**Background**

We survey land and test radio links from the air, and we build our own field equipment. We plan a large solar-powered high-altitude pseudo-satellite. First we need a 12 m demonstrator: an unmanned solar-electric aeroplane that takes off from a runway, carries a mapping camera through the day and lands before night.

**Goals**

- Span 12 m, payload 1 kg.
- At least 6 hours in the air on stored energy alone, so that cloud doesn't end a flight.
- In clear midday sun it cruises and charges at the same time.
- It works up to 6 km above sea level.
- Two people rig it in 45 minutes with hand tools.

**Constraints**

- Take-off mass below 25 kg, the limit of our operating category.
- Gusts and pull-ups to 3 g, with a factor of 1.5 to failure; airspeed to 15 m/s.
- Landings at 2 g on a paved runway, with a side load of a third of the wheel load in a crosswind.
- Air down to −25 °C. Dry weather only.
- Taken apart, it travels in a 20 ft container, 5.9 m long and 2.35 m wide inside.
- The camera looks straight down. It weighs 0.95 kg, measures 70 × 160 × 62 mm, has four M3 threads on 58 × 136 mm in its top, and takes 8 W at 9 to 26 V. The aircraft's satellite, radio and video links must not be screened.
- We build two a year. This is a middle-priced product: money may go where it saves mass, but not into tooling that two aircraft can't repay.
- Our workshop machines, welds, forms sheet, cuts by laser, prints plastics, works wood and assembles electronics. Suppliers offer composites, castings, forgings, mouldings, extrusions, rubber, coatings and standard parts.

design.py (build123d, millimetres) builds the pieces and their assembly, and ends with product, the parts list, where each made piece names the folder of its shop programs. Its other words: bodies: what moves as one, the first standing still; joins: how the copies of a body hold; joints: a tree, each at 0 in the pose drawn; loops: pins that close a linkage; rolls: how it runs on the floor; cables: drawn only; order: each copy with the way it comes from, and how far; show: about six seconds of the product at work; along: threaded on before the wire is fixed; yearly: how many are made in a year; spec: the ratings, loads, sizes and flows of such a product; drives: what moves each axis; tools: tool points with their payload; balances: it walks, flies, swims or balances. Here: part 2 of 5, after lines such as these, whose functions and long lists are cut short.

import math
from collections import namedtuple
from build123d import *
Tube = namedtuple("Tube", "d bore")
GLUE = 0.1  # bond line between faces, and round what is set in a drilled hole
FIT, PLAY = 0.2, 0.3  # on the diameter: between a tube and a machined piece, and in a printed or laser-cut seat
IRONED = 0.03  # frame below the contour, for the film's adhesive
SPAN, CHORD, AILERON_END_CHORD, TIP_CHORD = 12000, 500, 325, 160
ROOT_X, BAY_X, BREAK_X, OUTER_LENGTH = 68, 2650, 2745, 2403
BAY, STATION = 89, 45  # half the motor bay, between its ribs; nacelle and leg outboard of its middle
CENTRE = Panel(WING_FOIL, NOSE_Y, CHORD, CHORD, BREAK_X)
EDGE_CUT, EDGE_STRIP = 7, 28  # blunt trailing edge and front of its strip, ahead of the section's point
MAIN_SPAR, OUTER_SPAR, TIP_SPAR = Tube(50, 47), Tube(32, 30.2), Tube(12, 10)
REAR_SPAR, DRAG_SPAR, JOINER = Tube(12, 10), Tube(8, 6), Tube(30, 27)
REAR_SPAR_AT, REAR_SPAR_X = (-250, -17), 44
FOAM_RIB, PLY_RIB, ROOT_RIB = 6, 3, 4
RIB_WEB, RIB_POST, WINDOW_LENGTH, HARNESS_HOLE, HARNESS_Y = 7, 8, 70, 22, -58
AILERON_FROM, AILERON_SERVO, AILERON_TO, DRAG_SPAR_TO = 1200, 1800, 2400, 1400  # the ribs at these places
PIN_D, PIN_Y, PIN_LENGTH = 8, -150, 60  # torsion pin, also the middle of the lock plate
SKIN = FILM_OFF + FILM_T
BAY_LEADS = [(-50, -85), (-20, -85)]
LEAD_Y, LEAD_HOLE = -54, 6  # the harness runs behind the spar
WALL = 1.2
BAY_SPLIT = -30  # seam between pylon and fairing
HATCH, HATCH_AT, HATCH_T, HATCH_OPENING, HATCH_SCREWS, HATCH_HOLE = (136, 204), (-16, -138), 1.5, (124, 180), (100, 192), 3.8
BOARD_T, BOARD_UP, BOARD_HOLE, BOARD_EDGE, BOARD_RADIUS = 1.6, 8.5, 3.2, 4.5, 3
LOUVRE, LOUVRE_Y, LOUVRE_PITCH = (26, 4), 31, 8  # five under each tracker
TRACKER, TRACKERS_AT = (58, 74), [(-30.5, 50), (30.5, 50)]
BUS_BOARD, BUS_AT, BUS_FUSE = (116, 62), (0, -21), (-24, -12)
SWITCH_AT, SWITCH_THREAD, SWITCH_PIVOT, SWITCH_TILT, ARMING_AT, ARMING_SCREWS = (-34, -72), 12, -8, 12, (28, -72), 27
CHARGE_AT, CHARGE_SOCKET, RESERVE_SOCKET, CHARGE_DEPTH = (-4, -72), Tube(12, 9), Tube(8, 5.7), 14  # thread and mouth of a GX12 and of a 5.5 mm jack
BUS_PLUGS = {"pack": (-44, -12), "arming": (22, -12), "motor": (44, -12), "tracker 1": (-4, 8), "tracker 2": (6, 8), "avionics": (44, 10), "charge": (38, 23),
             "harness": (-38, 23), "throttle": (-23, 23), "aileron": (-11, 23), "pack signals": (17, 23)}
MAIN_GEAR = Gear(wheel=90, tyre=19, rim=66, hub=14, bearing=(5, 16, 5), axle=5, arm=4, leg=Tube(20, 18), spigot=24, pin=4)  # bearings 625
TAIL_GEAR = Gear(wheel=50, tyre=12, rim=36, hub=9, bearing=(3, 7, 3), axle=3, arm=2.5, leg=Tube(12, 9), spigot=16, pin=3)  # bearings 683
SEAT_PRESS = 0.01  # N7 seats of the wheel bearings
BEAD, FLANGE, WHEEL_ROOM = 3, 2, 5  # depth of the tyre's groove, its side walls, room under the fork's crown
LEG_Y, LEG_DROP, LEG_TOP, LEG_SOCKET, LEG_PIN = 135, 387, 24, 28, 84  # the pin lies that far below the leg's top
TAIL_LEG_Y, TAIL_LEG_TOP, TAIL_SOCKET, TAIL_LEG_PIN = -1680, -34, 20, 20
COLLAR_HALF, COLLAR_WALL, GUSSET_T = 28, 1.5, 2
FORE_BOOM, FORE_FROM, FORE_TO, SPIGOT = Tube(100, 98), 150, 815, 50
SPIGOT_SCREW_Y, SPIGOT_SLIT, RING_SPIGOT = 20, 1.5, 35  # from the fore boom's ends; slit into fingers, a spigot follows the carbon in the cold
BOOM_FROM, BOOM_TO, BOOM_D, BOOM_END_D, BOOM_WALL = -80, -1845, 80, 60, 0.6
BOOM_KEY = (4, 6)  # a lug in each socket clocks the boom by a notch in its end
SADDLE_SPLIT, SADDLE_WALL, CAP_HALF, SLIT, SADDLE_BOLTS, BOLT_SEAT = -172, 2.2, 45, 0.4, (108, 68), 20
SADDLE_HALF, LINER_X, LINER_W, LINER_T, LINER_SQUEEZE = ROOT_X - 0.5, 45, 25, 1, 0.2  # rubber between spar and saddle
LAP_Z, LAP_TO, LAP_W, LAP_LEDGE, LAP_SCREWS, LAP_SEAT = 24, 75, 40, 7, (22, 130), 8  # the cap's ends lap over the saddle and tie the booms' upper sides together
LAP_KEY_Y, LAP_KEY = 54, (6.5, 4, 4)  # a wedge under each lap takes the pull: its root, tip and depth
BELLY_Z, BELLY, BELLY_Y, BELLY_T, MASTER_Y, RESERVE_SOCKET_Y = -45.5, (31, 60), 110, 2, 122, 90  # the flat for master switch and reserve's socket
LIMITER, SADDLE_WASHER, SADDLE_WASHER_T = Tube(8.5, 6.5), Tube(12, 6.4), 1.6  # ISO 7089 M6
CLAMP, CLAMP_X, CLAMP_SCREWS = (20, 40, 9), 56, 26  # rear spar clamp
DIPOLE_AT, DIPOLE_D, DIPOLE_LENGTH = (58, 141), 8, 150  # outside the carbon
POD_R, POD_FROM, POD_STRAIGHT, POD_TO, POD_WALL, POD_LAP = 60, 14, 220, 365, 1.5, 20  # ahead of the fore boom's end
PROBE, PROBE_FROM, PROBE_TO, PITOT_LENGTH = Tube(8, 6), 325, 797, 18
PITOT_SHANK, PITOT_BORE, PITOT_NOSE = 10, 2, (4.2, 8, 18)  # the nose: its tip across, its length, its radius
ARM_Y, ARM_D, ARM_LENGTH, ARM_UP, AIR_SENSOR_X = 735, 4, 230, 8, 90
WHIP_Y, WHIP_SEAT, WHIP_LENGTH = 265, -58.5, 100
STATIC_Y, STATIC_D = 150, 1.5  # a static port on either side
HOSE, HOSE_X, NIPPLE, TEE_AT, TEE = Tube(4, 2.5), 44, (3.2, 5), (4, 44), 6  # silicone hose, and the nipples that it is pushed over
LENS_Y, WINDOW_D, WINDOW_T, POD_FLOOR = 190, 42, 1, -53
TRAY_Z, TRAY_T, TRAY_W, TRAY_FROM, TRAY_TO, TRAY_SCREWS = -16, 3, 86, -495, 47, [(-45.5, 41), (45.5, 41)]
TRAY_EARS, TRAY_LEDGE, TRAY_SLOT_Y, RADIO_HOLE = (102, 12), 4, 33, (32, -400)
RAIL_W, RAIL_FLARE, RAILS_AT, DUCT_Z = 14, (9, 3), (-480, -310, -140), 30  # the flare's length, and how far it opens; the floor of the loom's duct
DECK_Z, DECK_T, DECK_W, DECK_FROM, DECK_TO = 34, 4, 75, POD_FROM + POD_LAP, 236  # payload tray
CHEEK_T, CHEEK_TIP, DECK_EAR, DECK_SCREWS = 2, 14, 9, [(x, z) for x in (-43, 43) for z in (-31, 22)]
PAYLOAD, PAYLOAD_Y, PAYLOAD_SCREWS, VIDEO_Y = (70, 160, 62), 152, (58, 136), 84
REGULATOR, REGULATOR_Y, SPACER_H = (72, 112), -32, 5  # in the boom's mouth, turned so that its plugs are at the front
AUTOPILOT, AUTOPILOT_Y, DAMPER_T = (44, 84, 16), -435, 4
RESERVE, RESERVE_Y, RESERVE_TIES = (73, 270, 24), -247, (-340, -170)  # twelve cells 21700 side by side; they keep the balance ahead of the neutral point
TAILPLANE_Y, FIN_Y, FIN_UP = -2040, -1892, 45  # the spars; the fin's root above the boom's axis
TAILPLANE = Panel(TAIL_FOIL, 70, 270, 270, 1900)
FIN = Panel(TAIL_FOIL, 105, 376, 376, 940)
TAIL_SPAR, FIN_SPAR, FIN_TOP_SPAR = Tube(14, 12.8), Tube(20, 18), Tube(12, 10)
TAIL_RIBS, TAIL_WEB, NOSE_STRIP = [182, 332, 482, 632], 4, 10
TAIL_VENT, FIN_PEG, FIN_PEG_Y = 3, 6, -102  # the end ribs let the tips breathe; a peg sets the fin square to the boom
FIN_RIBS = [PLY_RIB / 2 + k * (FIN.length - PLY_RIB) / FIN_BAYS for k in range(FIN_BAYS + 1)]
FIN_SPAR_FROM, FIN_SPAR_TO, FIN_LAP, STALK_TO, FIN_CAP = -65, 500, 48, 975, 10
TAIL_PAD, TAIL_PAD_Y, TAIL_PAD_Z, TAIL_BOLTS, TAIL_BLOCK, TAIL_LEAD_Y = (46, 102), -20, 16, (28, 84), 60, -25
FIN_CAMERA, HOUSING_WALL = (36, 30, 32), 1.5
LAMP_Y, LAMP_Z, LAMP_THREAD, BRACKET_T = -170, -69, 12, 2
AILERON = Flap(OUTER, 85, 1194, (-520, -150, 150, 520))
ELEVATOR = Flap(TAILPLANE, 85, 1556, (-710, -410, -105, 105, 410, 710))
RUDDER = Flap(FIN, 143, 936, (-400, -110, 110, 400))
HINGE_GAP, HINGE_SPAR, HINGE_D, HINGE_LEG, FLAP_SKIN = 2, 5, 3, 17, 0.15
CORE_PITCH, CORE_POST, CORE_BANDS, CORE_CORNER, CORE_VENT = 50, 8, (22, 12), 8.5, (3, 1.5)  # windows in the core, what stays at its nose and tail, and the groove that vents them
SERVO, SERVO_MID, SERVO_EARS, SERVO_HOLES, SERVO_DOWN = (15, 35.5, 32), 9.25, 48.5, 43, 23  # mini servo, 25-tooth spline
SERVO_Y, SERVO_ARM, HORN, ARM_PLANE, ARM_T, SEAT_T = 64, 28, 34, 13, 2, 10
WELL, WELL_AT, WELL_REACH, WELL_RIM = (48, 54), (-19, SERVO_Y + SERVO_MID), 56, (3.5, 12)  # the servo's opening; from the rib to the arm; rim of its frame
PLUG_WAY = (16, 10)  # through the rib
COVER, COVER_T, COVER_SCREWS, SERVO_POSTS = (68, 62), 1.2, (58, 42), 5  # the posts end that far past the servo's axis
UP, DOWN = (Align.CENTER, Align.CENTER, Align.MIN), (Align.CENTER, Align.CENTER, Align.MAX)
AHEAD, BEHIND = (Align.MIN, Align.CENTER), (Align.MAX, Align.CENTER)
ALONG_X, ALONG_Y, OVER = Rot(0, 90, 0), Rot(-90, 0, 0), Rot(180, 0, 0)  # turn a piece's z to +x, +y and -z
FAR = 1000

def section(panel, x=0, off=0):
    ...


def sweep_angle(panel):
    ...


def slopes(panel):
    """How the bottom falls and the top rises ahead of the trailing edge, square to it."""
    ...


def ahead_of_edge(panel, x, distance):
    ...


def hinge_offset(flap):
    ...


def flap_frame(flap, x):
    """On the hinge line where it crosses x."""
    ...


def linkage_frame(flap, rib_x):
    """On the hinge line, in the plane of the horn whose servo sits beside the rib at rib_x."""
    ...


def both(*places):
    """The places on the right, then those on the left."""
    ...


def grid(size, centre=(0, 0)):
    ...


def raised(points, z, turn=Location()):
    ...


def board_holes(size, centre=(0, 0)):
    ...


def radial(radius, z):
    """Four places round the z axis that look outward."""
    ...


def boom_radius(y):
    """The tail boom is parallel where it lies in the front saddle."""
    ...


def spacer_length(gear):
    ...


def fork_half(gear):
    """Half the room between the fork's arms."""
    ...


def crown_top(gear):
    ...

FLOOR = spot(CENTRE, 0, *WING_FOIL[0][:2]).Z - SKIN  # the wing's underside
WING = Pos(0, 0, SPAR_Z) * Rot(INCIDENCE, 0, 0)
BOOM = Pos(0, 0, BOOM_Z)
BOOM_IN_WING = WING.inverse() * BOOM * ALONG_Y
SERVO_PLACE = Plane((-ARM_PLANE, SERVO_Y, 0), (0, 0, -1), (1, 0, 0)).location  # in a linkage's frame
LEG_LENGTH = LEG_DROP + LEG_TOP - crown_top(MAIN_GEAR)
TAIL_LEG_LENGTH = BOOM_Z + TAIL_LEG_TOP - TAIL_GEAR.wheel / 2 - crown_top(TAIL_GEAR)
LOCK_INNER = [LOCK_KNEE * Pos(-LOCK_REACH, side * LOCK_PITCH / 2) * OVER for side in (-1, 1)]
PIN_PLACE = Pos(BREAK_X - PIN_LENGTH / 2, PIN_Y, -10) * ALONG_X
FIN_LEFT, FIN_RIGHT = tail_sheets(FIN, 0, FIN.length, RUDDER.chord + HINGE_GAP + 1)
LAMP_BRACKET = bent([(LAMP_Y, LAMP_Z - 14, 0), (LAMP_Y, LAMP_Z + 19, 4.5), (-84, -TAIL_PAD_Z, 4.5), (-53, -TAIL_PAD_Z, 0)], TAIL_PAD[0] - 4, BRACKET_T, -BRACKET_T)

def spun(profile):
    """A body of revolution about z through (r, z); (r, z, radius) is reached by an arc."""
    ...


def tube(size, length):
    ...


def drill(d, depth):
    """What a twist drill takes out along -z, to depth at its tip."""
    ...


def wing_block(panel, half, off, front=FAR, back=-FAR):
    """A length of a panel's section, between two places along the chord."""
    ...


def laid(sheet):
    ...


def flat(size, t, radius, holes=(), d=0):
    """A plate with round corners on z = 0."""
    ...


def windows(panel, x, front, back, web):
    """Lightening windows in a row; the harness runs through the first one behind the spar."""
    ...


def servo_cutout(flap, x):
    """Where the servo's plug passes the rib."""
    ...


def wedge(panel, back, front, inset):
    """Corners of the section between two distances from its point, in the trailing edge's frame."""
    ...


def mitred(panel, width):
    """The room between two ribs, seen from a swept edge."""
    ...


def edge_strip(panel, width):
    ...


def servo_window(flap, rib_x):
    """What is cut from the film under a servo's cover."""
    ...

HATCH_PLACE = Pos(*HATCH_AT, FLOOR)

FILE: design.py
def make_fairing():
    """The rear of the motor bay, with the hatch's frame, the pin's socket and two inserts of the lock plate."""
    bay = Pos(BAY_X, 0).inverse()
    with BuildPart() as fairing:
        add(wing_block(CENTRE, BAY, SKIN, front=BAY_SPLIT - GLUE))
        add(wing_block(CENTRE, BAY, -1), mode=Mode.SUBTRACT)
        with Locations((BAY, PIN_Y, FLOOR + 0.5)):
            Box(28, 56, 12, align=(Align.MAX, Align.CENTER, Align.MIN))
            Box(28, 16, 30, align=(Align.MAX, Align.CENTER, Align.MIN))
        with Locations(HATCH_PLACE * Pos(0, 0, 0.5)):
            add(flat(HATCH, 2.5, 8))
            with Locations(*grid(HATCH_SCREWS)):
                Cylinder(4.5, 7, align=UP)
        with Locations(HATCH_PLACE):
            add(flat(HATCH_OPENING, 10, 3), mode=Mode.SUBTRACT)
            with Locations(*grid(HATCH_SCREWS)):
                Hole(2, 8)
        with Locations(*[bay * place for place in LOCK_INNER]):
            Hole(2.5, 10.5)
        with Locations(*BAY_LEADS):
            Cylinder(LEAD_HOLE / 2, CHORD, align=UP, mode=Mode.SUBTRACT)
        with Locations(bay * PIN_PLACE * Pos(0, 0, -1)):
            Cylinder((PIN_D + PLAY) / 2, PIN_LENGTH, align=UP, mode=Mode.SUBTRACT)
    return fairing.part


HATCH_POSTS = [hole for at in TRACKERS_AT for hole in board_holes(TRACKER, at)] + board_holes(BUS_BOARD, BUS_AT)
ARMING_HOLES = [(ARMING_AT[0] + side * ARMING_SCREWS / 2, ARMING_AT[1]) for side in (-1, 1)]


def make_hatch():
    """Carries two trackers, the bus board, the array switch, and the arming and charging sockets"""
    with BuildPart() as hatch:
        with Locations((0, 0, -HATCH_T)):
            add(flat(HATCH, HATCH_T, 8, grid(HATCH_SCREWS), HATCH_HOLE))
        add(flat((HATCH_OPENING[0] - 0.6, HATCH_OPENING[1] - 0.6), 2, 3))  # pilot and stiffening rim
        add(flat((HATCH_OPENING[0] - 4, HATCH_OPENING[1] - 4), 2, 2), mode=Mode.SUBTRACT)
        with Locations(*[(0, y) for y in (TRACKERS_AT[0][1], BUS_AT[1] + BUS_BOARD[1] / 2 + 1.5, BUS_AT[1] - BUS_BOARD[1] / 2 - 1.5)]):
            Box(HATCH_OPENING[0] - 2, 1.5, 3, align=UP)  # ribs
        with Locations(*HATCH_POSTS):
            Cylinder(3.2, BOARD_UP, align=UP)
            Cylinder(1.1, BOARD_UP, align=UP, mode=Mode.SUBTRACT)
        with Locations(*[(BUS_AT[0] + 8, BUS_AT[1] + side * (BUS_BOARD[1] / 2 - 2.5)) for side in (-1, 1)]):
            Box(12, 2, BOARD_UP, align=UP)  # under the bus board's middle, where its plugs are pushed in
        with Locations(*ARMING_HOLES):
            Cylinder(3.2, BOARD_UP, align=UP)
            Hole(1.1, 10)
        with BuildSketch():
            with Locations(*[(x + n * LOUVRE_PITCH, LOUVRE_Y) for x, _ in TRACKERS_AT for n in range(-2, 3)]):
                SlotOverall(*LOUVRE, rotation=90)  # air from the nacelle leaves past the trackers
        extrude(amount=-HATCH_T, mode=Mode.SUBTRACT)
        with Locations(ARMING_AT):
            Box(19.4, 11.8, 10, mode=Mode.SUBTRACT)  # XT60E panel socket
        with Locations(SWITCH_AT):
            Hole(SWITCH_THREAD / 2 + 0.2, 10)
        with Locations(CHARGE_AT):
            Hole(CHARGE_SOCKET.d / 2 + 0.2, 10)
    return hatch.part


def board(size):
    return flat(size, BOARD_T, BOARD_RADIUS, board_holes(size), BOARD_HOLE)


def make_tracker():
    return board(TRACKER)


def make_bus_board():
    with BuildPart() as bus:
        add(board(BUS_BOARD))
        with Locations(BUS_FUSE):
            Hole(1.2, BOARD_T)  # the fuse holder's peg
        with Locations(BUS_PLUGS["arming"]), GridLocations(8.8, 0, 2, 1):
            Hole(1.5, BOARD_T)  # the arming socket's leads are soldered in
    return bus.part


def make_regulator_board():
    return board(REGULATOR)


# Legs and wheels

def leg(gear, length, pin):
    with BuildPart() as part:
        add(tube(gear.leg, length))
        with Locations(*[Pos(0, 0, z) * ALONG_X for z in (gear.spigot / 2, length - pin)]):
            Hole(gear.pin / 2 + 0.05, gear.leg.d)
    return part.part


def make_main_leg():
    return leg(MAIN_GEAR, LEG_LENGTH, LEG_PIN)


def make_tail_leg():
    return leg(TAIL_GEAR, TAIL_LEG_LENGTH, TAIL_LEG_PIN)


def fork_toe(gear):
    """How far the arms reach below the axle."""
    return 1.6 * gear.axle


def fork_side(gear):
    half, height = fork_half(gear), crown_top(gear) + fork_toe(gear)
    with BuildSketch() as side:
        with Locations((0, -fork_toe(gear))):
            Rectangle(2 * (half + gear.arm), height, align=(Align.CENTER, Align.MIN))
            Rectangle(2 * half, height - 2 * gear.arm, align=(Align.CENTER, Align.MIN), mode=Mode.SUBTRACT)
        fillet(side.vertices().group_by(Axis.Y)[-1], gear.arm)
        fillet(side.vertices().group_by(Axis.Y)[1], gear.arm + 1.5)
    return side.sketch


def fork(gear):
    top = crown_top(gear)
    with BuildPart() as part:
        with BuildSketch(Plane.XZ):
            add(fork_side(gear))
        extrude(amount=gear.leg.d / 2, both=True)
        with Locations((0, 0, top)):
            Cylinder((gear.leg.bore - FIT) / 2, gear.spigot, align=UP)
        chamfer(part.edges().group_by(Axis.Z)[-1], 0.5)
        with Locations(ALONG_X):
            Hole(gear.axle / 2 + 0.05, gear.wheel)
        with Locations(Pos(0, 0, top + gear.spigot / 2) * ALONG_X):
            Hole(gear.pin / 2 + 0.05, gear.wheel)
    return part.part


def make_main_fork():
    return fork(MAIN_GEAR)


def make_tail_fork():
    return fork(TAIL_GEAR)


def hub_windows(gear):
    """Circle and size of the six lightening holes."""
    return round(gear.rim * 0.27, 1), round(gear.rim * 0.21)


def hub(gear):
    _, outside, width = gear.bearing
    seat = (outside - SEAT_PRESS) / 2
    with BuildPart() as part:
        Cylinder(gear.rim / 2, gear.hub)
        with Locations((0, 0, FLANGE - gear.hub / 2)):
            add(tube(Tube(gear.wheel, gear.rim - 2 * BEAD), gear.hub - 2 * FLANGE), mode=Mode.SUBTRACT)
        Hole(outside / 2 - 0.5, gear.hub)
        with Locations(*[turn * Pos(0, 0, gear.hub / 2) for turn in (Location(), OVER)]):
            add(spun([(0, 0), (seat + 0.3, 0), (seat, -0.3), (seat, -width), (0, -width)]), mode=Mode.SUBTRACT)
        with PolarLocations(hub_windows(gear)[0], 6):
            Hole(hub_windows(gear)[1] / 2, gear.hub)
    return part.part


def make_main_hub():
    return hub(MAIN_GEAR)


def make_tail_hub():
    return hub(TAIL_GEAR)


def race(size):
    """Outside of a bearing's inner ring."""
    return round(size[0] + 0.32 * (size[1] - size[0]), 1)


def wheel_spacer(gear):
    return tube(Tube(race(gear.bearing) + 0.2, gear.axle + 0.1), spacer_length(gear))


def make_main_spacer():
    return wheel_spacer(MAIN_GEAR)


def make_tail_spacer():
    return wheel_spacer(TAIL_GEAR)



FORE_SEAT = (FORE_BOOM.bore - PLAY) / 2
BELLY_PLACE = BOOM * Pos(0, 0, BELLY_Z)


def spigot_screws(y):
    """Four places on the fore boom that look outward; y lies along its axis."""
    return [Rot(0, 0, 45) * place for place in radial(FORE_BOOM.d / 2, y)]


def spigot(length):
    """Goes into the fore boom along z: eight fingers, and a boss for a screw in every second one."""
    with BuildPart() as part:
        add(spun([(FORE_SEAT - 1.8, 0), (FORE_SEAT, 0), (FORE_SEAT, length - 1), (FORE_SEAT - 0.6, length), (FORE_SEAT - 1.8, length)]))
        with Locations((0, 0, length)):
            with PolarLocations(FORE_SEAT, 8, 22.5):
                Box(8, SPIGOT_SLIT, length - 3, align=DOWN, mode=Mode.SUBTRACT)
        with Locations(*spigot_screws(SPIGOT_SCREW_Y)):
            with Locations((0, 0, FORE_SEAT - FORE_BOOM.d / 2 - 0.6)):
                Cylinder(3.5, 5, align=DOWN)
            Hole(1.1, 10)
    return part.part


def make_fore_boom():
    length = FORE_TO - FORE_FROM
    with BuildPart() as boom:
        add(tube(FORE_BOOM, length))
        with Locations(*spigot_screws(SPIGOT_SCREW_Y), *spigot_screws(length - SPIGOT_SCREW_Y)):
            Hole(1.55, 3)
    return boom.part


def boom_key(y, inward, play=0):
    """On the tail boom's underside, from its end at y."""
    with BuildPart() as key:
        with Locations((0, boom_radius(y) - 0.5, y)):
            Box(BOOM_KEY[0] + play, 3, BOOM_KEY[1] + play, align=UP if inward > 0 else DOWN)
    return key.part


def saddle():
    """Where wing and booms meet, before its cap is parted off."""
    half, fore, seat, bore = SADDLE_HALF, FORE_BOOM.d / 2, FORE_SEAT, MAIN_SPAR.d / 2 + LINER_T - LINER_SQUEEZE
    socket, neck = boom_radius(SADDLE_SPLIT) + PLAY / 2, BOOM_D / 2 + SADDLE_WALL + 0.5
    with BuildPart() as laps:  # solid under the crown, on a ledge from wall to wall
        for side in (-1, 1):
            with Locations((0, side * (LAP_TO + CAP_HALF + 3 + SLIT / 2) / 2, LAP_Z)):
                Box(LAP_W + 6, LAP_TO + 3 - CAP_HALF - SLIT / 2, LAP_LEDGE, align=DOWN)
                Box(FAR, LAP_TO + 3 - CAP_HALF - SLIT / 2, 3, align=DOWN)
            with Locations((0, side * (LAP_TO + CAP_HALF - 7) / 2, LAP_Z)):
                Box(LAP_W + 6, LAP_TO - CAP_HALF + 13, FAR, align=UP)
        with Locations(*raised(grid(LAP_SCREWS), LAP_Z)):
            Cylinder(5.5, LAP_LEDGE + 3, align=DOWN)
        with Locations(BOOM_IN_WING):
            add(spun([(0, BOOM_FROM - 10), (neck - 1, BOOM_FROM - 10), (fore - 1, -20), (fore - 1, FORE_FROM), (0, FORE_FROM)]), mode=Mode.INTERSECT)
    with BuildPart() as part:
        add(wing_block(CENTRE, half, SKIN, back=SADDLE_SPLIT))
        add(wing_block(CENTRE, half, -WALL), mode=Mode.SUBTRACT)
        for y in (CAP_HALF + SLIT / 2, -LAP_TO - SLIT / 2 - WALL, SADDLE_SPLIT + 4):
            add(wing_block(CENTRE, half, -WALL / 2, y + WALL, y))  # webs under the skin's free edges
        with Locations(BOOM_IN_WING):
            add(spun([(0, SADDLE_SPLIT), (socket + SADDLE_WALL, SADDLE_SPLIT), (neck, BOOM_FROM - 10), (fore, -20), (fore, FORE_FROM), (0, FORE_FROM)]))
            add(spun([(0, SADDLE_SPLIT - 5), (socket + 0.5, SADDLE_SPLIT - 5), (socket, SADDLE_SPLIT + 1), (socket, BOOM_FROM), (BOOM_D / 2 - 2, BOOM_FROM), (fore - SADDLE_WALL, -20), (fore - SADDLE_WALL, FORE_FROM - 6),
                      (seat - 1.8, FORE_FROM - 3), (seat - 1.8, FORE_FROM), (0, FORE_FROM)]), mode=Mode.SUBTRACT)
            add(boom_key(BOOM_FROM, -1))
            with Locations((0, 0, FORE_FROM)):
                add(spigot(SPIGOT))
            with Locations((0, 0, SADDLE_SPLIT)):
                Box(FAR, FAR, 10, align=DOWN, mode=Mode.SUBTRACT)
        add(laps.part)
        with Locations(*grid(SADDLE_BOLTS)):
            Cylinder(8.5, 60)
        with Locations(*[(side * SADDLE_BOLTS[0] / 2, 0) for side in (-1, 1)]):
            Box(5, SADDLE_BOLTS[1], 62)
        with Locations(ALONG_X):
            Cylinder(bore + 2, 2 * half)
            Hole(bore, FAR)
        with Locations(Pos(0, HARNESS_Y) * ALONG_X):
            Hole(HARNESS_HOLE / 2, FAR)  # the loom's tails come out to the wing's plugs
    return part.part


def cap_room(slit):
    """What belongs to the cap. Its rear lap is as wide as the saddle, and so uncovers a bay on either side for the wing's leads and their plugs."""
    root, tip, depth = LAP_KEY
    depth += max(slit, 0)  # the wedges seat on their flanks
    with BuildPart() as room:
        Box(FAR, 2 * CAP_HALF + slit, FAR, align=UP)
        with Locations((0, 0, LAP_Z)):
            Box(LAP_W + slit, 2 * LAP_TO + slit, FAR, align=UP)
            Box(FAR, LAP_TO + slit / 2, FAR, align=(Align.CENTER, Align.MAX, Align.MIN))
        with BuildSketch(Plane.YZ):
            with Locations((-LAP_KEY_Y, LAP_Z), (LAP_KEY_Y, LAP_Z)):
                narrow = root + (tip - root) * depth / LAP_KEY[2]
                Polygon((-narrow / 2, -depth), (narrow / 2, -depth), (root / 2, 0), (-root / 2, 0), align=None)
        extrude(amount=(LAP_W + slit) / 2, both=True)
    return room.part


DIPOLE_PLACE = WING.inverse() * BOOM * Pos(*DIPOLE_AT, 0)


def make_front_saddle():
    with BuildPart() as part:
        add(saddle())
        add(cap_room(SLIT), mode=Mode.SUBTRACT)
        with Locations(*grid(SADDLE_BOLTS)):
            Hole(3.5, 13)
        with Locations(*raised(grid(LAP_SCREWS), LAP_Z)):
            Hole(2.5, LAP_LEDGE + 4)
        with Locations(WING.inverse() * BELLY_PLACE):
            with Locations((0, BELLY_Y)):
                Box(*BELLY, BELLY_T, align=DOWN)
            with Locations((0, BELLY_Y, -BELLY_T)):
                Box(BELLY[0] + 2, BELLY[1] - 4, 10, align=DOWN, mode=Mode.SUBTRACT)
            for y, d in ((MASTER_Y, SWITCH_THREAD), (RESERVE_SOCKET_Y, RESERVE_SOCKET.d)):
                with Locations((0, y)):
                    Hole(d / 2 + 0.2, 2 * BELLY_T)
        with Locations(DIPOLE_PLACE):
            Cylinder(DIPOLE_D / 2 + 2.5, 16)
            Box(9.5, 10, 16, align=(Align.MAX, Align.CENTER, Align.CENTER))
            Hole((DIPOLE_D + PLAY) / 2, 10)
            with Locations(ALONG_X):
                Cylinder(2, 20, align=DOWN, mode=Mode.SUBTRACT)
    return part.part


def make_saddle_cap():
    with BuildPart() as cap:
        add(saddle())
        add(cap_room(-SLIT), mode=Mode.INTERSECT)
        with Locations(*raised(grid(LAP_SCREWS), LAP_Z + 2 * LAP_SEAT)):
            CounterBoreHole(2.25, 4, LAP_SEAT, 2 * LAP_SEAT)
        with Locations(*[(x, y, 2 * BOLT_SEAT) for x, y in grid(SADDLE_BOLTS)]):
            CounterBoreHole((LIMITER.d + PLAY) / 2, SADDLE_WASHER.d / 2 + 0.4, BOLT_SEAT, 2 * BOLT_SEAT)
    return cap.part


CLAMP_PLACE = Pos(CLAMP_X, *REAR_SPAR_AT)
CLAMP_HOLES = [(0, side * CLAMP_SCREWS / 2) for side in (-1, 1)]


def make_rear_saddle():
    half, back = SADDLE_HALF, ahead_of_edge(CENTRE, 0, EDGE_CUT - 1)
    front = SADDLE_SPLIT - 1
    with BuildPart() as part:
        add(wing_block(CENTRE, half, SKIN, front=front - 0.5))
        add(wing_block(CENTRE, half, -WALL), mode=Mode.SUBTRACT)
        with Locations(*both(Pos(half, REAR_SPAR_AT[0], FLOOR + 0.5) * Pos(-15, 0))):
            Box(30, CLAMP[1] + 3, REAR_SPAR_AT[1] - SLIT - FLOOR - 0.5, align=UP)
        with Locations(BOOM_IN_WING):
            add(spun([(0, back), (boom_radius(back) + WALL, back), (boom_radius(front) + SADDLE_WALL, front), (0, front)]))
            add(spun([(0, back - 9), (boom_radius(back - 9) + PLAY / 2, back - 9), (boom_radius(front + 1) + PLAY / 2, front + 1), (0, front + 1)]), mode=Mode.SUBTRACT)
        with Locations(*both(CLAMP_PLACE)):
            with Locations(ALONG_X):
                Cylinder(REAR_SPAR.d / 2, 2 * (CLAMP_X - REAR_SPAR_X) + 1, mode=Mode.SUBTRACT)
            with Locations((0, 0, -SLIT)):
                Box(2 * (CLAMP_X - REAR_SPAR_X) + 1, CLAMP[1] + 1, FAR, align=UP, mode=Mode.SUBTRACT)
                with Locations(*CLAMP_HOLES):
                    Hole(2.5, 10.5)
    return part.part


def make_rear_clamp():
    with BuildPart() as clamp:
        with BuildSketch(Plane.YZ) as side:
            with Locations((0, SLIT)):
                Rectangle(CLAMP[1], CLAMP[2], align=(Align.CENTER, Align.MIN))
            fillet(side.vertices().group_by(Axis.Y)[-1], 2)
            Circle(REAR_SPAR.d / 2, mode=Mode.SUBTRACT)
        extrude(amount=CLAMP[0] / 2, both=True)
        with Locations(*CLAMP_HOLES):
            Hole(2.25, 2 * CLAMP[2])
    return clamp.part


def make_tail_boom():
    stations = (BOOM_TO, SADDLE_SPLIT, BOOM_FROM)
    with BuildPart() as boom:
        add(spun([(boom_radius(y), y) for y in stations] + [(boom_radius(y) - BOOM_WALL, y) for y in reversed(stations)]))
        add([boom_key(BOOM_FROM, -1, FIT), boom_key(BOOM_TO, 1, FIT)], mode=Mode.SUBTRACT)
    return boom.part

POD_SEAT = POD_R - POD_WALL - 2 * GLUE
POD_SCREWS = [ALONG_Y * place for place in radial(POD_R, POD_FROM + POD_LAP / 2)]
DECK_PLACES = [Pos(x, DECK_FROM, z) * ALONG_Y for x, z in DECK_SCREWS]


def make_nose_ring():
    """Bonded and screwed into the fore boom; carries the pod and both trays."""
    seat, lap = FORE_SEAT, POD_FROM + POD_LAP
    with BuildPart() as part:
        with Locations((0, POD_FROM + 2, TRAY_Z)):
            Box(2 * POD_R, lap - POD_FROM - 4, 8, align=(Align.CENTER, Align.MIN, Align.MAX))
            Box(TRAY_EARS[0], TRAY_TO - POD_FROM - 2, 8, align=(Align.CENTER, Align.MIN, Align.MAX))
        with Locations(*[(0, POD_FROM + 2, z) for x, z in DECK_SCREWS if x > 0]):
            Box(2 * POD_R, lap - POD_FROM - 2, DECK_EAR, align=(Align.CENTER, Align.MIN, Align.CENTER))
        Box(TRAY_W - 2 * TRAY_LEDGE, FAR, FAR, mode=Mode.SUBTRACT)
        with Locations(ALONG_Y):
            Cylinder(POD_SEAT - 1, FAR, mode=Mode.INTERSECT)
            add(spun([(seat - 1.8, 0), (FORE_BOOM.d / 2, 0), (POD_R, POD_FROM, -20), (POD_SEAT, POD_FROM), (POD_SEAT, lap - 1), (POD_SEAT - 0.6, lap),
                      (POD_SEAT - 1.8, lap), (POD_SEAT - 1.8, POD_FROM - 1), (seat - 1.8, 1)]))
        with Locations(ALONG_Y * OVER):
            add(spigot(RING_SPIGOT))
        with Locations(*[place * Pos(0, 0, POD_SEAT - POD_R) for place in POD_SCREWS]):
            with Locations((0, 0, -0.6)):
                Cylinder(4.5, 6, align=DOWN)
            Hole(2, 8)
        with Locations(*raised(TRAY_SCREWS, TRAY_Z), *DECK_PLACES):
            Hole(2, 8)
    return part.part


def make_pod():
    def hull(inset):
        with BuildPart() as part:
            with BuildSketch():
                with Locations((0, POD_STRAIGHT)):
                    Ellipse(POD_R - inset, POD_TO - POD_STRAIGHT - inset)
                    Rectangle(2 * POD_R, FAR, align=(Align.CENTER, Align.MAX), mode=Mode.SUBTRACT)
                    Rectangle(2 * (POD_R - inset), POD_STRAIGHT - POD_FROM, align=(Align.CENTER, Align.MAX))
                split(bisect_by=Plane.YZ)
            revolve(axis=Axis.Y)
        return part.part

    with BuildPart() as pod:
        add(hull(0))
        add(hull(POD_WALL), mode=Mode.SUBTRACT)
        with Locations(Pos(0, PROBE_FROM) * ALONG_Y):
            Cylinder(PROBE.d / 2 + 2.5, POD_TO - PROBE_FROM + 1, align=UP)
            Cylinder((PROBE.d + PLAY) / 2, FAR, align=UP, mode=Mode.SUBTRACT)
        with Locations(Pos(0, POD_TO, ARM_UP + 3) * ALONG_Y):
            Hole(1.5, 20)  # the air sensor's lead
        with Locations((0, LENS_Y, POD_FLOOR)):
            Cylinder(WINDOW_D / 2 + 2, POD_R + POD_FLOOR + 0.5, align=DOWN)  # the payload's window
            Cylinder(WINDOW_D / 2 - 3, POD_R, align=DOWN, mode=Mode.SUBTRACT)
        with Locations((0, LENS_Y, WINDOW_T - POD_R)):
            Cylinder((WINDOW_D + PLAY) / 2, POD_R, align=DOWN, mode=Mode.SUBTRACT)
        with Locations((0, WHIP_Y, WHIP_SEAT)):
            Cylinder(8, POD_FLOOR - WHIP_SEAT, align=UP)
            Hole(3.2, 10)
        with Locations(*POD_SCREWS):
            Hole(1.7, 4)
        with Locations(*both(Pos(POD_R - POD_WALL / 2, STATIC_Y) * ALONG_X)):
            Cylinder(NIPPLE[0] / 2, NIPPLE[1] + POD_WALL / 2, align=DOWN)
            Hole(STATIC_D / 2, 2 * NIPPLE[1])
    return pod.part


def make_window():
    with BuildPart() as window:
        Cylinder(WINDOW_D / 2, WINDOW_T, align=UP)
    return window.part


def make_pitot_head():
    """The hose is pushed over its nipple and threaded down the probe before it is bonded."""
    shank, r, bore, (tip, taper, radius) = (PROBE.bore - FIT) / 2, PROBE.d / 2, PITOT_BORE / 2, PITOT_NOSE
    nipple, end = NIPPLE[0] / 2, -PITOT_SHANK - NIPPLE[1]
    return spun([(bore, end), (nipple - 0.3, end), (nipple, end + 0.3), (nipple, -PITOT_SHANK), (shank - 0.4, -PITOT_SHANK), (shank, 0.4 - PITOT_SHANK), (shank, 0), (r, 0),
                 (r, PITOT_LENGTH - taper), (tip / 2, PITOT_LENGTH, -radius), (bore, PITOT_LENGTH)])


def make_arm_tee():
    with BuildPart() as tee:
        with Locations(ALONG_Y):
            Cylinder(PROBE.d / 2 + 2, 20)
        with Locations(Pos(0, 0, ARM_UP) * ALONG_X):
            Cylinder(ARM_D / 2 + 2, 24)
            Hole((ARM_D + PLAY) / 2, 20)
        with Locations((0, 0, ARM_UP / 2 + 1)):
            Box(7, 6, 1.6)
        with Locations(ALONG_Y):
            Hole((PROBE.d + PLAY) / 2, 20)
    return tee.part


def make_tray_rail():
    """Bonded in the fore boom. The avionics tray slides through its flared slots, and the loom lies in the duct above"""
    (length, flare), slot, bore = RAIL_FLARE, (TRAY_W + 1, TRAY_T + 0.8), FORE_SEAT - 1.5
    with BuildPart() as rail:
        with BuildSketch(Plane.XZ):
            with Locations((0, TRAY_Z + TRAY_T / 2)):
                Rectangle(2 * FORE_SEAT, slot[1] + 2 * flare + 2)
                Rectangle(TRAY_W - 2 * TRAY_LEDGE, FAR, mode=Mode.SUBTRACT)
                Rectangle(*slot, mode=Mode.SUBTRACT)
            with Locations((0, DUCT_Z - 1)):
                Rectangle(2 * FORE_SEAT, 2)
            Circle(FORE_SEAT - 0.5, mode=Mode.INTERSECT)
        extrude(amount=-RAIL_W)
        for y, more in ((RAIL_W - length, 0), (RAIL_W, 2 * flare)):
            with BuildSketch(Plane.XZ.offset(-y)):
                with Locations((0, TRAY_Z + TRAY_T / 2)):
                    Rectangle(slot[0] + more, slot[1] + more)
        loft(mode=Mode.SUBTRACT)
        with Locations(ALONG_Y):
            add(spun([(bore, 0), (FORE_SEAT, 0), (FORE_SEAT, RAIL_W), (bore + 0.7, RAIL_W), (bore, RAIL_W - length)]))
    return rail.part


def make_avionics_tray():
    with BuildPart() as tray:
        with BuildSketch():
            with Locations((0, (TRAY_FROM + TRAY_TO) / 2)):
                RectangleRounded(TRAY_W, TRAY_TO - TRAY_FROM, 8)
            with Locations((0, TRAY_TO - TRAY_EARS[1] / 2)):
                RectangleRounded(*TRAY_EARS, 3)
            with Locations(*TRAY_SCREWS, *board_holes(REGULATOR, (0, REGULATOR_Y))):
                Circle(1.7, mode=Mode.SUBTRACT)
            with Locations((0, TRAY_SLOT_Y)):
                SlotOverall(40, 14, mode=Mode.SUBTRACT)  # for a finger, and the radio's aerial lead
            with Locations(RADIO_HOLE):
                Circle(5, mode=Mode.SUBTRACT)
            with Locations((0, RESERVE_Y)):
                RectangleRounded(RESERVE[0] - 27, RESERVE[1] - 30, 8, mode=Mode.SUBTRACT)
            with Locations(*[(side * (RESERVE[0] / 2 + 0.6), y) for side in (-1, 1) for y in RESERVE_TIES]):
                Rectangle(2.4, 6, mode=Mode.SUBTRACT)
        extrude(amount=TRAY_T)
    return tray.part


def make_payload_tray():
    """A channel round the camera, whose deep cheeks are screwed to the nose ring at four corners"""
    top, foot, heel = DECK_Z + DECK_T, DECK_SCREWS[0][1] - DECK_EAR / 2, PAYLOAD_Y - PAYLOAD[1] / 2
    with BuildPart() as tray:
        with BuildSketch(Plane.YZ):
            Polygon((DECK_FROM, foot), (heel, foot), (DECK_TO, top - CHEEK_TIP), (DECK_TO, top), (DECK_FROM, top), align=None)
            with Locations((DECK_FROM, TRAY_Z + TRAY_T / 2)):
                SlotOverall(2 * (TRAY_TO + 6 - DECK_FROM), 9, mode=Mode.SUBTRACT)  # round the avionics tray
        extrude(amount=DECK_W / 2, both=True)
        fillet(tray.edges().filter_by(Axis.Y).group_by(Axis.Z)[-1], DECK_T)
        with BuildSketch(Plane.XZ.offset(-DECK_FROM)):
            with Locations(*[(0, z) for x, z in DECK_SCREWS if x > 0]):
                SlotCenterToCenter(2 * DECK_SCREWS[-1][0], DECK_EAR)
            with Locations(*DECK_SCREWS):
                Circle(1.7, mode=Mode.SUBTRACT)
        extrude(amount=-DECK_T)
        with Locations((0, 0, DECK_Z)):
            Box(DECK_W - 2 * CHEEK_T, FAR, FAR, align=DOWN, mode=Mode.SUBTRACT)
            with Locations((0, PAYLOAD_Y)):
                add(flat((PAYLOAD_SCREWS[0] - 12, PAYLOAD[1] - 12), DECK_T / 2, 6), mode=Mode.SUBTRACT)
            with Locations(*grid(PAYLOAD_SCREWS, (0, PAYLOAD_Y))):
                Hole(1.7, 2 * DECK_T)
    return tray.part


def make_damper():
    return flat(AUTOPILOT[:2], DAMPER_T, 4)


# Tail

def make_tail_collar():
    """Bonded round the boom; takes the tail leg, with gussets that lead a side load into the ring along its wall."""
    r, half, foot = boom_radius(TAIL_LEG_Y), TAIL_SOCKET / 2, TAIL_LEG_TOP - TAIL_LEG_PIN - 9
    with BuildPart() as collar:
        with Locations((0, 0, foot)):
            add(flat((TAIL_SOCKET, TAIL_SOCKET), -foot - r / 2, 2))
        for y in (-half + 3, half - 3):
            with BuildSketch(Plane.XZ.offset(y)):
                Polygon((-half + 1, foot + 1), (half - 1, foot + 1), (0.95 * r, -r / 3), (-0.95 * r, -r / 3), align=None)
            extrude(amount=GUSSET_T / 2, both=True)
        with BuildSketch(Plane.YZ):
            Polygon((-half + 1, foot + 8), (half - 1, foot + 8), (COLLAR_HALF - 1, -r - 0.5), (1 - COLLAR_HALF, -r - 0.5), align=None)
        extrude(amount=GUSSET_T / 2, both=True)
        with Locations(ALONG_Y):
            for more, mode in ((COLLAR_WALL + PLAY / 2, Mode.ADD), (PLAY / 2, Mode.SUBTRACT)):
                add(spun([(0, -COLLAR_HALF), *[(boom_radius(TAIL_LEG_Y + y) + more, y) for y in (-COLLAR_HALF, COLLAR_HALF)], (0, COLLAR_HALF)]), mode=mode)
        with Locations((0, 0, TAIL_LEG_TOP)):
            Cylinder((TAIL_GEAR.leg.d + PLAY) / 2, 2 * TAIL_LEG_PIN, align=DOWN, mode=Mode.SUBTRACT)
        with Locations(Pos(0, 0, TAIL_LEG_TOP - TAIL_LEG_PIN) * ALONG_X):
            Hole(TAIL_GEAR.pin / 2 + 0.25, TAIL_SOCKET)
    return collar.part


def make_tail_mount():
    """The boom's end and the fin's root, about the fin's spar; the tailplane is bolted under its rear."""
    stop, plane = BOOM_TO - FIN_Y, TAILPLANE_Y - FIN_Y
    mouth, step, r = FIN.nose + 2, plane + TAILPLANE.nose + 4, BOOM_END_D / 2
    upright = Rot(0, -90, 0)
    bolts = grid(TAIL_BOLTS, (0, plane + TAIL_PAD_Y))
    with BuildPart() as mount:
        with Locations(ALONG_Y):
            add(spun([(0, plane - 100), (TAIL_PAD_Z + 2, plane - 100), (r - 3, step), (r + 1.6, stop), (r + 2, mouth), (0, mouth)]))
        with Locations(Pos(0, 0, (TAIL_PAD_Z + FIN_UP) / 2) * upright):
            add(wing_block(FIN, (FIN_UP - TAIL_PAD_Z) / 2, SKIN))
        with Locations((0, step, TAIL_PAD_Z)):
            Box(FAR, FAR, FAR, align=(Align.CENTER, Align.MAX, Align.MAX), mode=Mode.SUBTRACT)
        with Locations((0, plane + TAIL_PAD_Y, TAIL_PAD_Z)):
            add(flat(TAIL_PAD, 2.5, 6))
        with Locations(Pos(0, 0, (TAIL_PAD_Z + 2.5 + FIN_UP - WALL) / 2) * upright):
            add(wing_block(FIN, (FIN_UP - WALL - TAIL_PAD_Z - 2.5) / 2, -1, front=stop - 3), mode=Mode.SUBTRACT)
        with Locations(ALONG_Y):
            add(spun([(0, step + 1.5), (r - 4.3, step + 1.5), (r - 0.6, stop - 12), (r - 2, stop), (r + PLAY / 2, stop), (boom_radius(FIN_Y + mouth) + PLAY / 2, mouth - 0.5), (r + 1, mouth), (0, mouth)]), mode=Mode.SUBTRACT)
        with Locations(Pos(0, -FIN_Y) * ALONG_Y):
            add(boom_key(BOOM_TO, 1))
        with Locations((0, FIN_PEG_Y, FIN_UP)):
            add(spun([(0, 0), (FIN_PEG / 2, 0), (FIN_PEG / 2, PLY_RIB - 0.5), (FIN_PEG / 2 - 1, PLY_RIB + 1), (0, PLY_RIB + 1)]))
        with Locations((0, 0, FIN_UP)):
            Cylinder(FIN_SPAR.d / 2 + 1.8, FIN_UP + r - 1.5, align=DOWN)
            Cylinder((FIN_SPAR.d + PLAY) / 2, -FIN_SPAR_FROM, align=DOWN, mode=Mode.SUBTRACT)
            Cylinder(FIN_SPAR.bore / 2 - 1, 6 - FIN_SPAR_FROM, align=DOWN, mode=Mode.SUBTRACT)
            with Locations((0, -40)):
                Hole(6, 5)  # the rudder servo's lead
        with Locations(Pos(0, 0, FIN_UP + FIN_SPAR_FROM - 3) * ALONG_Y):
            Cylinder(2.5, FIN_SPAR.d, align=UP, mode=Mode.SUBTRACT)  # the camera's lead goes up the spar
        with Locations(*[(x, y, TAIL_PAD_Z) for x, y in bolts]):
            Cylinder(5, 12, align=UP)
            Hole(2.5, 10.5)
        with Locations((0, plane + TAIL_LEAD_Y, TAIL_PAD_Z)):
            Hole(6, 5)
    return mount.part


def spar_front(flap):
    """y of a tail surface's hinge spar, where the ribs end."""
    return ahead_of_edge(flap.panel, 0, flap.chord + HINGE_GAP + HINGE_SPAR + IRONED)


def tail_rib(flap, t, spar, full=False, servo=False, closed=False, peg=False):
    panel = flap.panel
    rear = ahead_of_edge(panel, 0, EDGE_STRIP + IRONED) if full else spar_front(flap)
    with BuildPart() as rib:
        with BuildSketch(Plane.YZ):
            add(section(panel, 0, -IRONED))
            with Locations((rear, 0)):
                Rectangle(panel.nose - NOSE_STRIP - IRONED - rear, FAR, align=AHEAD, mode=Mode.INTERSECT)
            Circle((spar.d + PLAY) / 2, mode=Mode.SUBTRACT)
            if not closed:
                add(windows(panel, 0, panel.nose - NOSE_STRIP - 7, 16, TAIL_WEB), mode=Mode.SUBTRACT)
            if servo:
                y, z, w, h = servo_cutout(flap, 0)
                with Locations((y, z)):
                    Rectangle(w, h, mode=Mode.SUBTRACT)
            elif closed:
                with Locations((TAIL_LEAD_Y, 0)):
                    Circle(TAIL_VENT / 2, mode=Mode.SUBTRACT)
            else:
                add(windows(panel, 0, -16, FIN_PEG_Y + 2 * FIN_PEG if peg else spar_front(flap) + 8, TAIL_WEB), mode=Mode.SUBTRACT)
            if peg:
                with Locations((FIN_PEG_Y, 0)):
                    Circle((FIN_PEG + FIT) / 2, mode=Mode.SUBTRACT)
        extrude(amount=t / 2, both=True)
    return rib.part


def make_tailplane_rib():
    return tail_rib(ELEVATOR, FOAM_RIB, TAIL_SPAR)


def make_elevator_servo_rib():
    return tail_rib(ELEVATOR, PLY_RIB, TAIL_SPAR, servo=True)


def make_tailplane_end_rib():
    return tail_rib(ELEVATOR, PLY_RIB, TAIL_SPAR, full=True, closed=True)


def make_fin_root_rib():
    return tail_rib(RUDDER, PLY_RIB, FIN_SPAR, peg=True)


def make_rudder_servo_rib():
    return tail_rib(RUDDER, PLY_RIB, FIN_SPAR, servo=True)


def make_lower_fin_rib():
    return tail_rib(RUDDER, FOAM_RIB, FIN_SPAR)


def make_upper_fin_rib():
    return tail_rib(RUDDER, FOAM_RIB, FIN_TOP_SPAR)


def make_fin_top_rib():
    return tail_rib(RUDDER, PLY_RIB, FIN_TOP_SPAR)


def nose_strip(panel):
    return wing_block(panel, panel.length / 2, -IRONED, back=panel.nose - NOSE_STRIP)


def make_tailplane_nose():
    return nose_strip(TAILPLANE)


def make_fin_nose():
    return nose_strip(FIN)


ELEVATOR_BAY = ELEVATOR.length / 2 + HINGE_GAP  # half the room between the end ribs


def make_tailplane_edge():
    return edge_strip(TAILPLANE, TAILPLANE.length / 2 - ELEVATOR_BAY)


def make_tail_block():
    """The tailplane's middle, with the pads and pillars for its four bolts"""
    with BuildPart() as block:
        add(wing_block(TAILPLANE, TAIL_BLOCK / 2, -IRONED, TAILPLANE.nose - NOSE_STRIP - IRONED, spar_front(ELEVATOR)))
        with Locations((0, TAIL_PAD_Y, -TAIL_PAD_Z)):
            add(flat(TAIL_PAD, 2 * TAIL_PAD_Z, 6))
        add(wing_block(TAILPLANE, TAIL_BLOCK / 2, -1, TAILPLANE.nose - NOSE_STRIP - 1.5, spar_front(ELEVATOR) + 1.5), mode=Mode.SUBTRACT)
        with Locations(ALONG_X):
            Cylinder(TAIL_SPAR.d / 2 + 1.5, TAIL_BLOCK)
        Box(TAIL_BLOCK - 16, 2, 2 * TAIL_PAD_Z - 2)
        with Locations(ALONG_X):
            Hole((TAIL_SPAR.d + PLAY) / 2, TAIL_BLOCK)
        with Locations(*grid(TAIL_BOLTS, (0, TAIL_PAD_Y))):
            Cylinder(4.5, 2 * TAIL_PAD_Z)
            Hole(2.25, TAIL_BLOCK)
        with Locations((0, TAIL_LEAD_Y)):
            Hole(6, TAIL_BLOCK)
    return block.part


def tailplane_film(sheet, servo=False):
    """One quarter of the covering, notched round the pad and cut back to the hinge spar along the elevator."""
    with BuildPart() as film:
        add(laid(sheet))
        with BuildSketch():
            with Locations((0, TAIL_PAD_Y)):
                RectangleRounded(TAIL_PAD[0] + 1, TAIL_PAD[1] + 1, 6.5)
            with Locations((0, spar_front(ELEVATOR) - HINGE_SPAR + 0.5)):
                Rectangle(2 * ELEVATOR_BAY, FAR, align=(Align.CENTER, Align.MAX))
        extrude(amount=CHORD, both=True, mode=Mode.SUBTRACT)
        if servo:
            add(servo_window(ELEVATOR, TAIL_RIBS[0]), mode=Mode.SUBTRACT)
    return film.part


def make_fin_film_left():
    return laid(FIN_LEFT)


def make_fin_film_right():
    with BuildPart() as film:
        add(laid(FIN_RIGHT))
        add(servo_window(RUDDER, FIN_RIBS[1]), mode=Mode.SUBTRACT)
    return film.part


def make_fin_reducer():
    """Carries the fin's thin upper spar in the lower one"""
    seat, bore = (FIN_SPAR.bore - FIT) / 2, (FIN_TOP_SPAR.d + FIT) / 2
    return spun([(bore, 0), (seat - 0.5, 0), (seat, 0.5), (seat, FIN_LAP), (FIN_SPAR.d / 2, FIN_LAP), (FIN_SPAR.d / 2, FIN_LAP + 2), (bore, FIN_LAP + 2)])


def make_fin_cap():
    with BuildPart() as cap:
        with Locations((FIN_CAP / 2, 0)):
            add(wing_block(FIN, FIN_CAP / 2, SKIN))
        with Locations((FIN_CAP / 2 - 1, 0)):
            add(wing_block(FIN, FIN_CAP / 2, -1), mode=Mode.SUBTRACT)
        with Locations(ALONG_X):
            Cylinder(FIN_TOP_SPAR.d / 2 + 2, FIN_CAP, align=UP)
            Hole((FIN_TOP_SPAR.d + PLAY) / 2, 2 * FIN_CAP)
    return cap.part


def make_camera_housing():
    """On the spar's end above the fin, open to the front."""
    w, d, h = (size + PLAY for size in FIN_CAMERA)
    with BuildPart() as housing:
        with BuildSketch(Plane.XZ.offset(d / 2 + HOUSING_WALL)):
            with Locations((0, h / 2 + HOUSING_WALL)):
                RectangleRounded(w + 2 * HOUSING_WALL, h + 2 * HOUSING_WALL, 5.5)
        extrude(amount=-d - 4 * HOUSING_WALL)
        with BuildSketch(Plane.XZ.offset(d / 2)):
            with Locations((0, h / 2 + HOUSING_WALL)):
                RectangleRounded(w, h, 4)
        extrude(amount=-2 * d, mode=Mode.SUBTRACT)
        Cylinder(FIN_TOP_SPAR.d / 2 + 1.5, 14, align=DOWN)
        Cylinder((FIN_TOP_SPAR.d + PLAY) / 2, 14, align=DOWN, mode=Mode.SUBTRACT)
        Hole(4, 2 * HOUSING_WALL)
    return housing.part


LAMP_PLACE = Pos(0, LAMP_Y, LAMP_Z) * Rot(90, 0, 0)


def make_lamp_bracket():
    with BuildPart() as bracket:
        add(laid(LAMP_BRACKET))
        with BuildSketch():
            Polygon((21, 0), (21, -78), (13, -110), (13, -FAR), (-13, -FAR), (-13, -110), (-21, -78), (-21, 0), align=None)
        extrude(amount=-FAR, mode=Mode.INTERSECT)
        with Locations(*[(x, y) for x, y in grid(TAIL_BOLTS, (0, TAIL_PAD_Y)) if y < TAIL_PAD_Y]):
            Hole(2.25, 2 * TAIL_PAD_Z)
        with Locations(LAMP_PLACE):
            Hole(LAMP_THREAD / 2 + 0.2, 2 * BRACKET_T)
    return bracket.part


# Control surfaces, about their hinge lines

def about_hinge(flap, points):
    shift = hinge_offset(flap).position
    return [(y - shift.Y, z - shift.Z) for y, z in points]


def flap_section(flap, inset=FLAP_SKIN + GLUE / 2):
    """The core's outline: along the lower face, round the bevelled nose, and back along the upper face."""
    low, high = slopes(flap.panel)
    nose, land = flap.chord - HINGE_GAP, 3.5
    bevel = 0.3 * (flap.chord * (low + high) / 2 - land)
    a, b, c, d = about_hinge(flap, wedge(flap.panel, EDGE_CUT, nose - bevel, inset))
    return [a, b, (-HINGE_GAP, -land), (-HINGE_GAP, land), c, d]


def flap_face(flap, upper, inset=FLAP_SKIN + GLUE / 2):
    """A plane in the middle of one face, and that face's width."""
    outline = flap_section(flap, inset)
    back, front = (Vector(y * math.tan(sweep_angle(flap.panel)), y, z) for y, z in (outline[:3:-1] if upper else outline[:2]))
    return Plane((back + front) / 2, (1, 0, 0), Vector(1, 0, 0).cross(front - back)), math.hypot(front.Y - back.Y, front.Z - back.Z)


def core_windows(flap, horn_x):
    """On the lower face: the windows' middles, with none over the horn; their size; and the height of the venting groove's floor."""
    (plane, width), (nose, tail), count = flap_face(flap, False), CORE_BANDS, int(flap.length / CORE_PITCH - 0.3)
    row = [(k - (count - 1) / 2) * CORE_PITCH for k in range(count)]
    middles = [(x, (tail - nose) / 2) for x in row if abs(x + plane.origin.X - horn_x) > CORE_PITCH / 2 + 6]
    over = flap_face(flap, True)[0].intersect(Axis(plane.from_local_coords(middles[0]), plane.z_dir))
    return middles, (CORE_PITCH - CORE_POST, width - nose - tail), round(plane.to_local_coords(over).Z - CORE_VENT[1], 1)


def core_lay(flap):
    """Turns a control surface about its hinge until its lower face is level."""
    across = flap_face(flap, False)[0].y_dir
    return Rot(-math.degrees(math.atan2(across.Z, across.Y)), 0, 0)


def core_section(flap):
    return [tuple((core_lay(flap) * Pos(0, *corner)).position)[1:] for corner in flap_section(flap)]


def control_surface(flap, horn_x):
    """The foam core, lying on its lower face."""
    face, (middles, size, floor) = Plane(core_lay(flap) * flap_face(flap, False)[0].location), core_windows(flap, horn_x)
    with BuildPart() as core:
        with BuildSketch(Plane.YZ):
            Polygon(*core_section(flap), align=None)
        extrude(amount=flap.length, both=True)
        add(mitred(flap.panel, flap.length * math.cos(sweep_angle(flap.panel))), mode=Mode.INTERSECT)
        with BuildSketch(face):
            with Locations(*middles):
                RectangleRounded(*size, CORE_CORNER)
        extrude(amount=flap.chord, both=True, mode=Mode.SUBTRACT)
        with Locations(face.location * Pos(0, middles[0][1], floor)):
            Box(2 * flap.length, CORE_VENT[0], flap.chord, align=UP, mode=Mode.SUBTRACT)
        with Locations(*[core_lay(flap) * Pos(x, -HINGE_GAP) * ALONG_Y for x in flap.hinges]):
            add(drill(HINGE_D + GLUE, HINGE_LEG), mode=Mode.SUBTRACT)
    return core.part


def flap_skin(flap, upper):
    """A flat strip, about its middle; with its fibres at 45 degrees, the pair makes the surface stiff in torsion."""
    plane, width = flap_face(flap, upper, FLAP_SKIN / 2)
    lean = width * plane.y_dir.Y * math.tan(sweep_angle(flap.panel))
    with BuildPart() as skin:
        with BuildSketch():
            Polygon(*[((end * flap.length + side * lean) / 2, side * width / 2) for end, side in ((-1, -1), (1, -1), (1, 1), (-1, 1))], align=None)
        extrude(amount=FLAP_SKIN / 2, both=True)
    return skin.part


def skin_place(flap, upper):
    return flap_face(flap, upper, FLAP_SKIN / 2)[0].location


def horn_along(flap, middle, rib_x):
    return (flap_frame(flap, middle).inverse() * linkage_frame(flap, rib_x)).position.X


AILERON_HORN_X, ELEVATOR_HORN_X, RUDDER_HORN_X = horn_along(AILERON, (AILERON_FROM + AILERON_TO) / 2, AILERON_SERVO), horn_along(ELEVATOR, 0, TAIL_RIBS[0]), horn_along(RUDDER, FIN.length / 2, FIN_RIBS[1])


def make_aileron():
    return control_surface(AILERON, AILERON_HORN_X)


def make_elevator():
    return control_surface(ELEVATOR, ELEVATOR_HORN_X)


def make_rudder():
    return control_surface(RUDDER, RUDDER_HORN_X)


def hinge_spar_section(flap):
    return about_hinge(flap, wedge(flap.panel, flap.chord + HINGE_GAP, flap.chord + HINGE_GAP + HINGE_SPAR, IRONED))


def hinge_spar(flap, length):
    with BuildPart() as spar:
        with BuildSketch(Plane.YZ):
            Polygon(*hinge_spar_section(flap), align=None)
        extrude(amount=length / 2, both=True)
        with Locations(*[Pos(x, HINGE_GAP) * ALONG_Y for x in flap.hinges]):
            Hole((HINGE_D + GLUE) / 2, 2 * HINGE_SPAR)
    return spar.part


def make_aileron_spar():
    return hinge_spar(AILERON, AILERON.length + 4)


def make_elevator_spar():
    return hinge_spar(ELEVATOR, 2 * ELEVATOR_BAY - GLUE)


def make_rudder_spar():
    return hinge_spar(RUDDER, FIN.length)


def horn(flap):
    """Its foot is bonded to the surface's face"""
    back, front = about_hinge(flap, wedge(flap.panel, flap.chord - 38, flap.chord - 8, -GLUE / 2))[:2]
    with BuildPart() as part:
        with BuildSketch(Plane.YZ):
            Polygon(back, (back[0], back[1] - 1.5), (front[0], front[1] - 1.5), front, align=None)
        extrude(amount=10, both=True)
        with BuildSketch(Plane.YZ):
            Polygon((back[0] + 2, back[1] - 1), (-2.4, -HORN - 3), (3.2, -HORN + 2), (front[0] - 1, front[1] - 1), align=None)
            with Locations((0, -HORN)):
                Circle(4)
                Circle(1.15, mode=Mode.SUBTRACT)
        extrude(amount=ARM_T / 2, both=True)
        with BuildSketch(Plane.XZ.offset(-front[0] + 5)):
            Polygon((-9, front[1] - 0.8), (0, 3 - HORN), (9, front[1] - 0.8), align=None)  # gusset against side loads
        extrude(amount=-ARM_T)
    return part.part


def make_aileron_horn():
    return horn(AILERON)


def make_elevator_horn():
    return horn(ELEVATOR)


def make_rudder_horn():
    return horn(RUDDER)


# Each servo hangs on a cover and comes out with it, about the horn's place on the hinge line

SERVO_SCREWS = [(0, SERVO_MID + side * SERVO_HOLES / 2) for side in (-1, 1)]


def beside_rib(flap, rib_x, off):
    """The panel's body round a servo, off its contour."""
    ends = [Plane.YZ.offset(x) * section(flap.panel, x, off) for x in (rib_x - WELL[0], rib_x + 3 * WELL[0])]
    with BuildPart() as body:
        if flap.panel.root == flap.panel.tip:
            extrude(ends[0], 4 * WELL[0], dir=(1, 0, 0))
        else:
            loft(ends, ruled=True)
    return linkage_frame(flap, rib_x).inverse() * body.part


def cover_screws(flap, rib_x):
    """Square to the cover's outside."""
    outside = beside_rib(flap, rib_x, SKIN + COVER_T)
    hits = [min(outside.find_intersection_points(Axis((x, y, 0), (0, 0, -1))), key=lambda hit: hit[0].Z) for x, y in grid(COVER_SCREWS, WELL_AT)]
    return [Plane(at, z_dir=normal * -math.copysign(1, normal.Z)).location for at, normal in hits]


def servo_frame(flap, rib_x):
    """Bonded to the rib and under the film."""
    inside, screws, (rim, height) = beside_rib(flap, rib_x, -IRONED), cover_screws(flap, rib_x), WELL_RIM
    rib = Plane(linkage_frame(flap, rib_x).inverse() * Pos(rib_x + PLY_RIB / 2 + GLUE, 0) * ALONG_X)
    with BuildPart() as pocket:
        with BuildSketch():
            with Locations((WELL_AT[0] + COVER[0] / 2 + 1 - rim, WELL_AT[1])):
                Rectangle(2 * WELL[0], COVER[1] + 4 - 2 * rim, align=BEHIND)
            with Locations(*grid((COVER_SCREWS[0], COVER[1]), WELL_AT)):
                SlotCenterToCenter(COVER[1] - COVER_SCREWS[1], 7, rotation=90, mode=Mode.SUBTRACT)  # the screws' bosses run out into the rim
        extrude(amount=-SERVO_ARM)
        add(Pos(0, 0, 1.5) * inside, mode=Mode.INTERSECT)
        split(bisect_by=rib.offset(rim))
    with BuildPart() as frame:
        with BuildSketch():
            with Locations((WELL_AT[0] + COVER[0] / 2 + 1, WELL_AT[1])):
                Rectangle(2 * WELL[0], COVER[1] + 4, align=BEHIND)
            with Locations(WELL_AT):
                RectangleRounded(*WELL, 2, mode=Mode.SUBTRACT)
        extrude(amount=-SERVO_ARM)
        add(inside, mode=Mode.INTERSECT)
        add(Pos(0, 0, height) * inside, mode=Mode.SUBTRACT)
        add(pocket.part, mode=Mode.SUBTRACT)
        split(bisect_by=rib)
        with Locations((-WELL_REACH, WELL_AT[1], -PLUG_WAY[1] / 2)):
            Box(WELL[0], PLUG_WAY[0], FAR, align=UP, mode=Mode.SUBTRACT)
        with Locations(*screws):
            Hole(0.85, 2 * height)
    return frame.part


def servo_cover(flap, rib_x):
    inside, outside, screws = beside_rib(flap, rib_x, SKIN), beside_rib(flap, rib_x, SKIN + COVER_T), cover_screws(flap, rib_x)
    post = (SERVO_EARS + 2.5 - SERVO[1] - 0.8) / 2
    with BuildPart() as room:
        add(inside)
        with Locations(*[(-ARM_PLANE - SEAT_T / 2, WELL_AT[1] + side * (SERVO[1] + 0.8 + post) / 2) for side in (-1, 1)]):
            Box(SEAT_T, post, FAR, mode=Mode.SUBTRACT)
    with BuildPart() as cover:
        with BuildSketch(Plane.XY.offset(SERVO_POSTS)):
            with Locations(WELL_AT):
                RectangleRounded(*COVER, 5)
        extrude(amount=-SERVO_ARM - SERVO_POSTS)
        add(outside, mode=Mode.INTERSECT)
        add(room.part, mode=Mode.SUBTRACT)
        with BuildSketch():
            with Locations((0, SERVO_Y)):
                SlotOverall(38, 5, rotation=90)  # for the arm
        extrude(amount=-SERVO_ARM, mode=Mode.SUBTRACT)
        with Locations(*screws):
            Hole(1.3, 2 * COVER_T)
        with Locations(*[SERVO_PLACE * Pos(*at) for at in SERVO_SCREWS]):
            Hole(0.85, SEAT_T + 1)
    return cover.part


def make_aileron_servo_frame():
    return servo_frame(AILERON, AILERON_SERVO)


def make_aileron_servo_cover():
    return servo_cover(AILERON, AILERON_SERVO)


def make_elevator_servo_frame():
    return servo_frame(ELEVATOR, TAIL_RIBS[0])


def make_elevator_servo_cover():
    return servo_cover(ELEVATOR, TAIL_RIBS[0])


def make_rudder_servo_frame():
    return servo_frame(RUDDER, FIN_RIBS[1])


def make_rudder_servo_cover():
    return servo_cover(RUDDER, FIN_RIBS[1])

# Standard parts

CAP_HEADS = {2: (3.8, 1.5), 3: (5.5, 2.5), 4: (7, 3), 5: (8.5, 4), 6: (10, 5)}  # ISO 4762: head, key
BUTTON_HEADS = {3: (5.7, 1.65, 2), 4: (7.6, 2.2, 2.5)}  # ISO 7380: head, height, key
LOCK_NUTS = {2: (4, 1.6, 2.2), 3: (5.5, 2.4, 4), 4: (7, 3.2, 5), 5: (8, 4.7, 6.2)}  # ISO 10511: across flats, hexagon, height
SPRING_WASHER_T = 0.5
PAN_HEADS = {2.2: (4.2, 1.8), 2.9: (5.5, 2.4)}  # tapping screws: head, height


def screw(d, length, head, key, top):
    with BuildPart() as part:
        add(spun([(0, -length), (0.38 * d, -length), (d / 2, 0.12 * d - length), (d / 2, 0), *head, (0, top)]))
        with BuildSketch(Plane.XY.offset(top)):
            RegularPolygon(key / 2, 6, major_radius=False)
        extrude(amount=-0.55 * top, mode=Mode.SUBTRACT)
    return part.part


def cap_screw(d, length):
    head, key = CAP_HEADS[d]
    return screw(d, length, [(head / 2, 0), (head / 2, 0.9 * d), (0.45 * head, d)], key, d)


def button_screw(d, length):
    head, top, key = BUTTON_HEADS[d]
    return screw(d, length, [(head / 2, 0), (head / 2, 0.15 * top), (0.62 * key, top, -0.55 * head)], key, top)
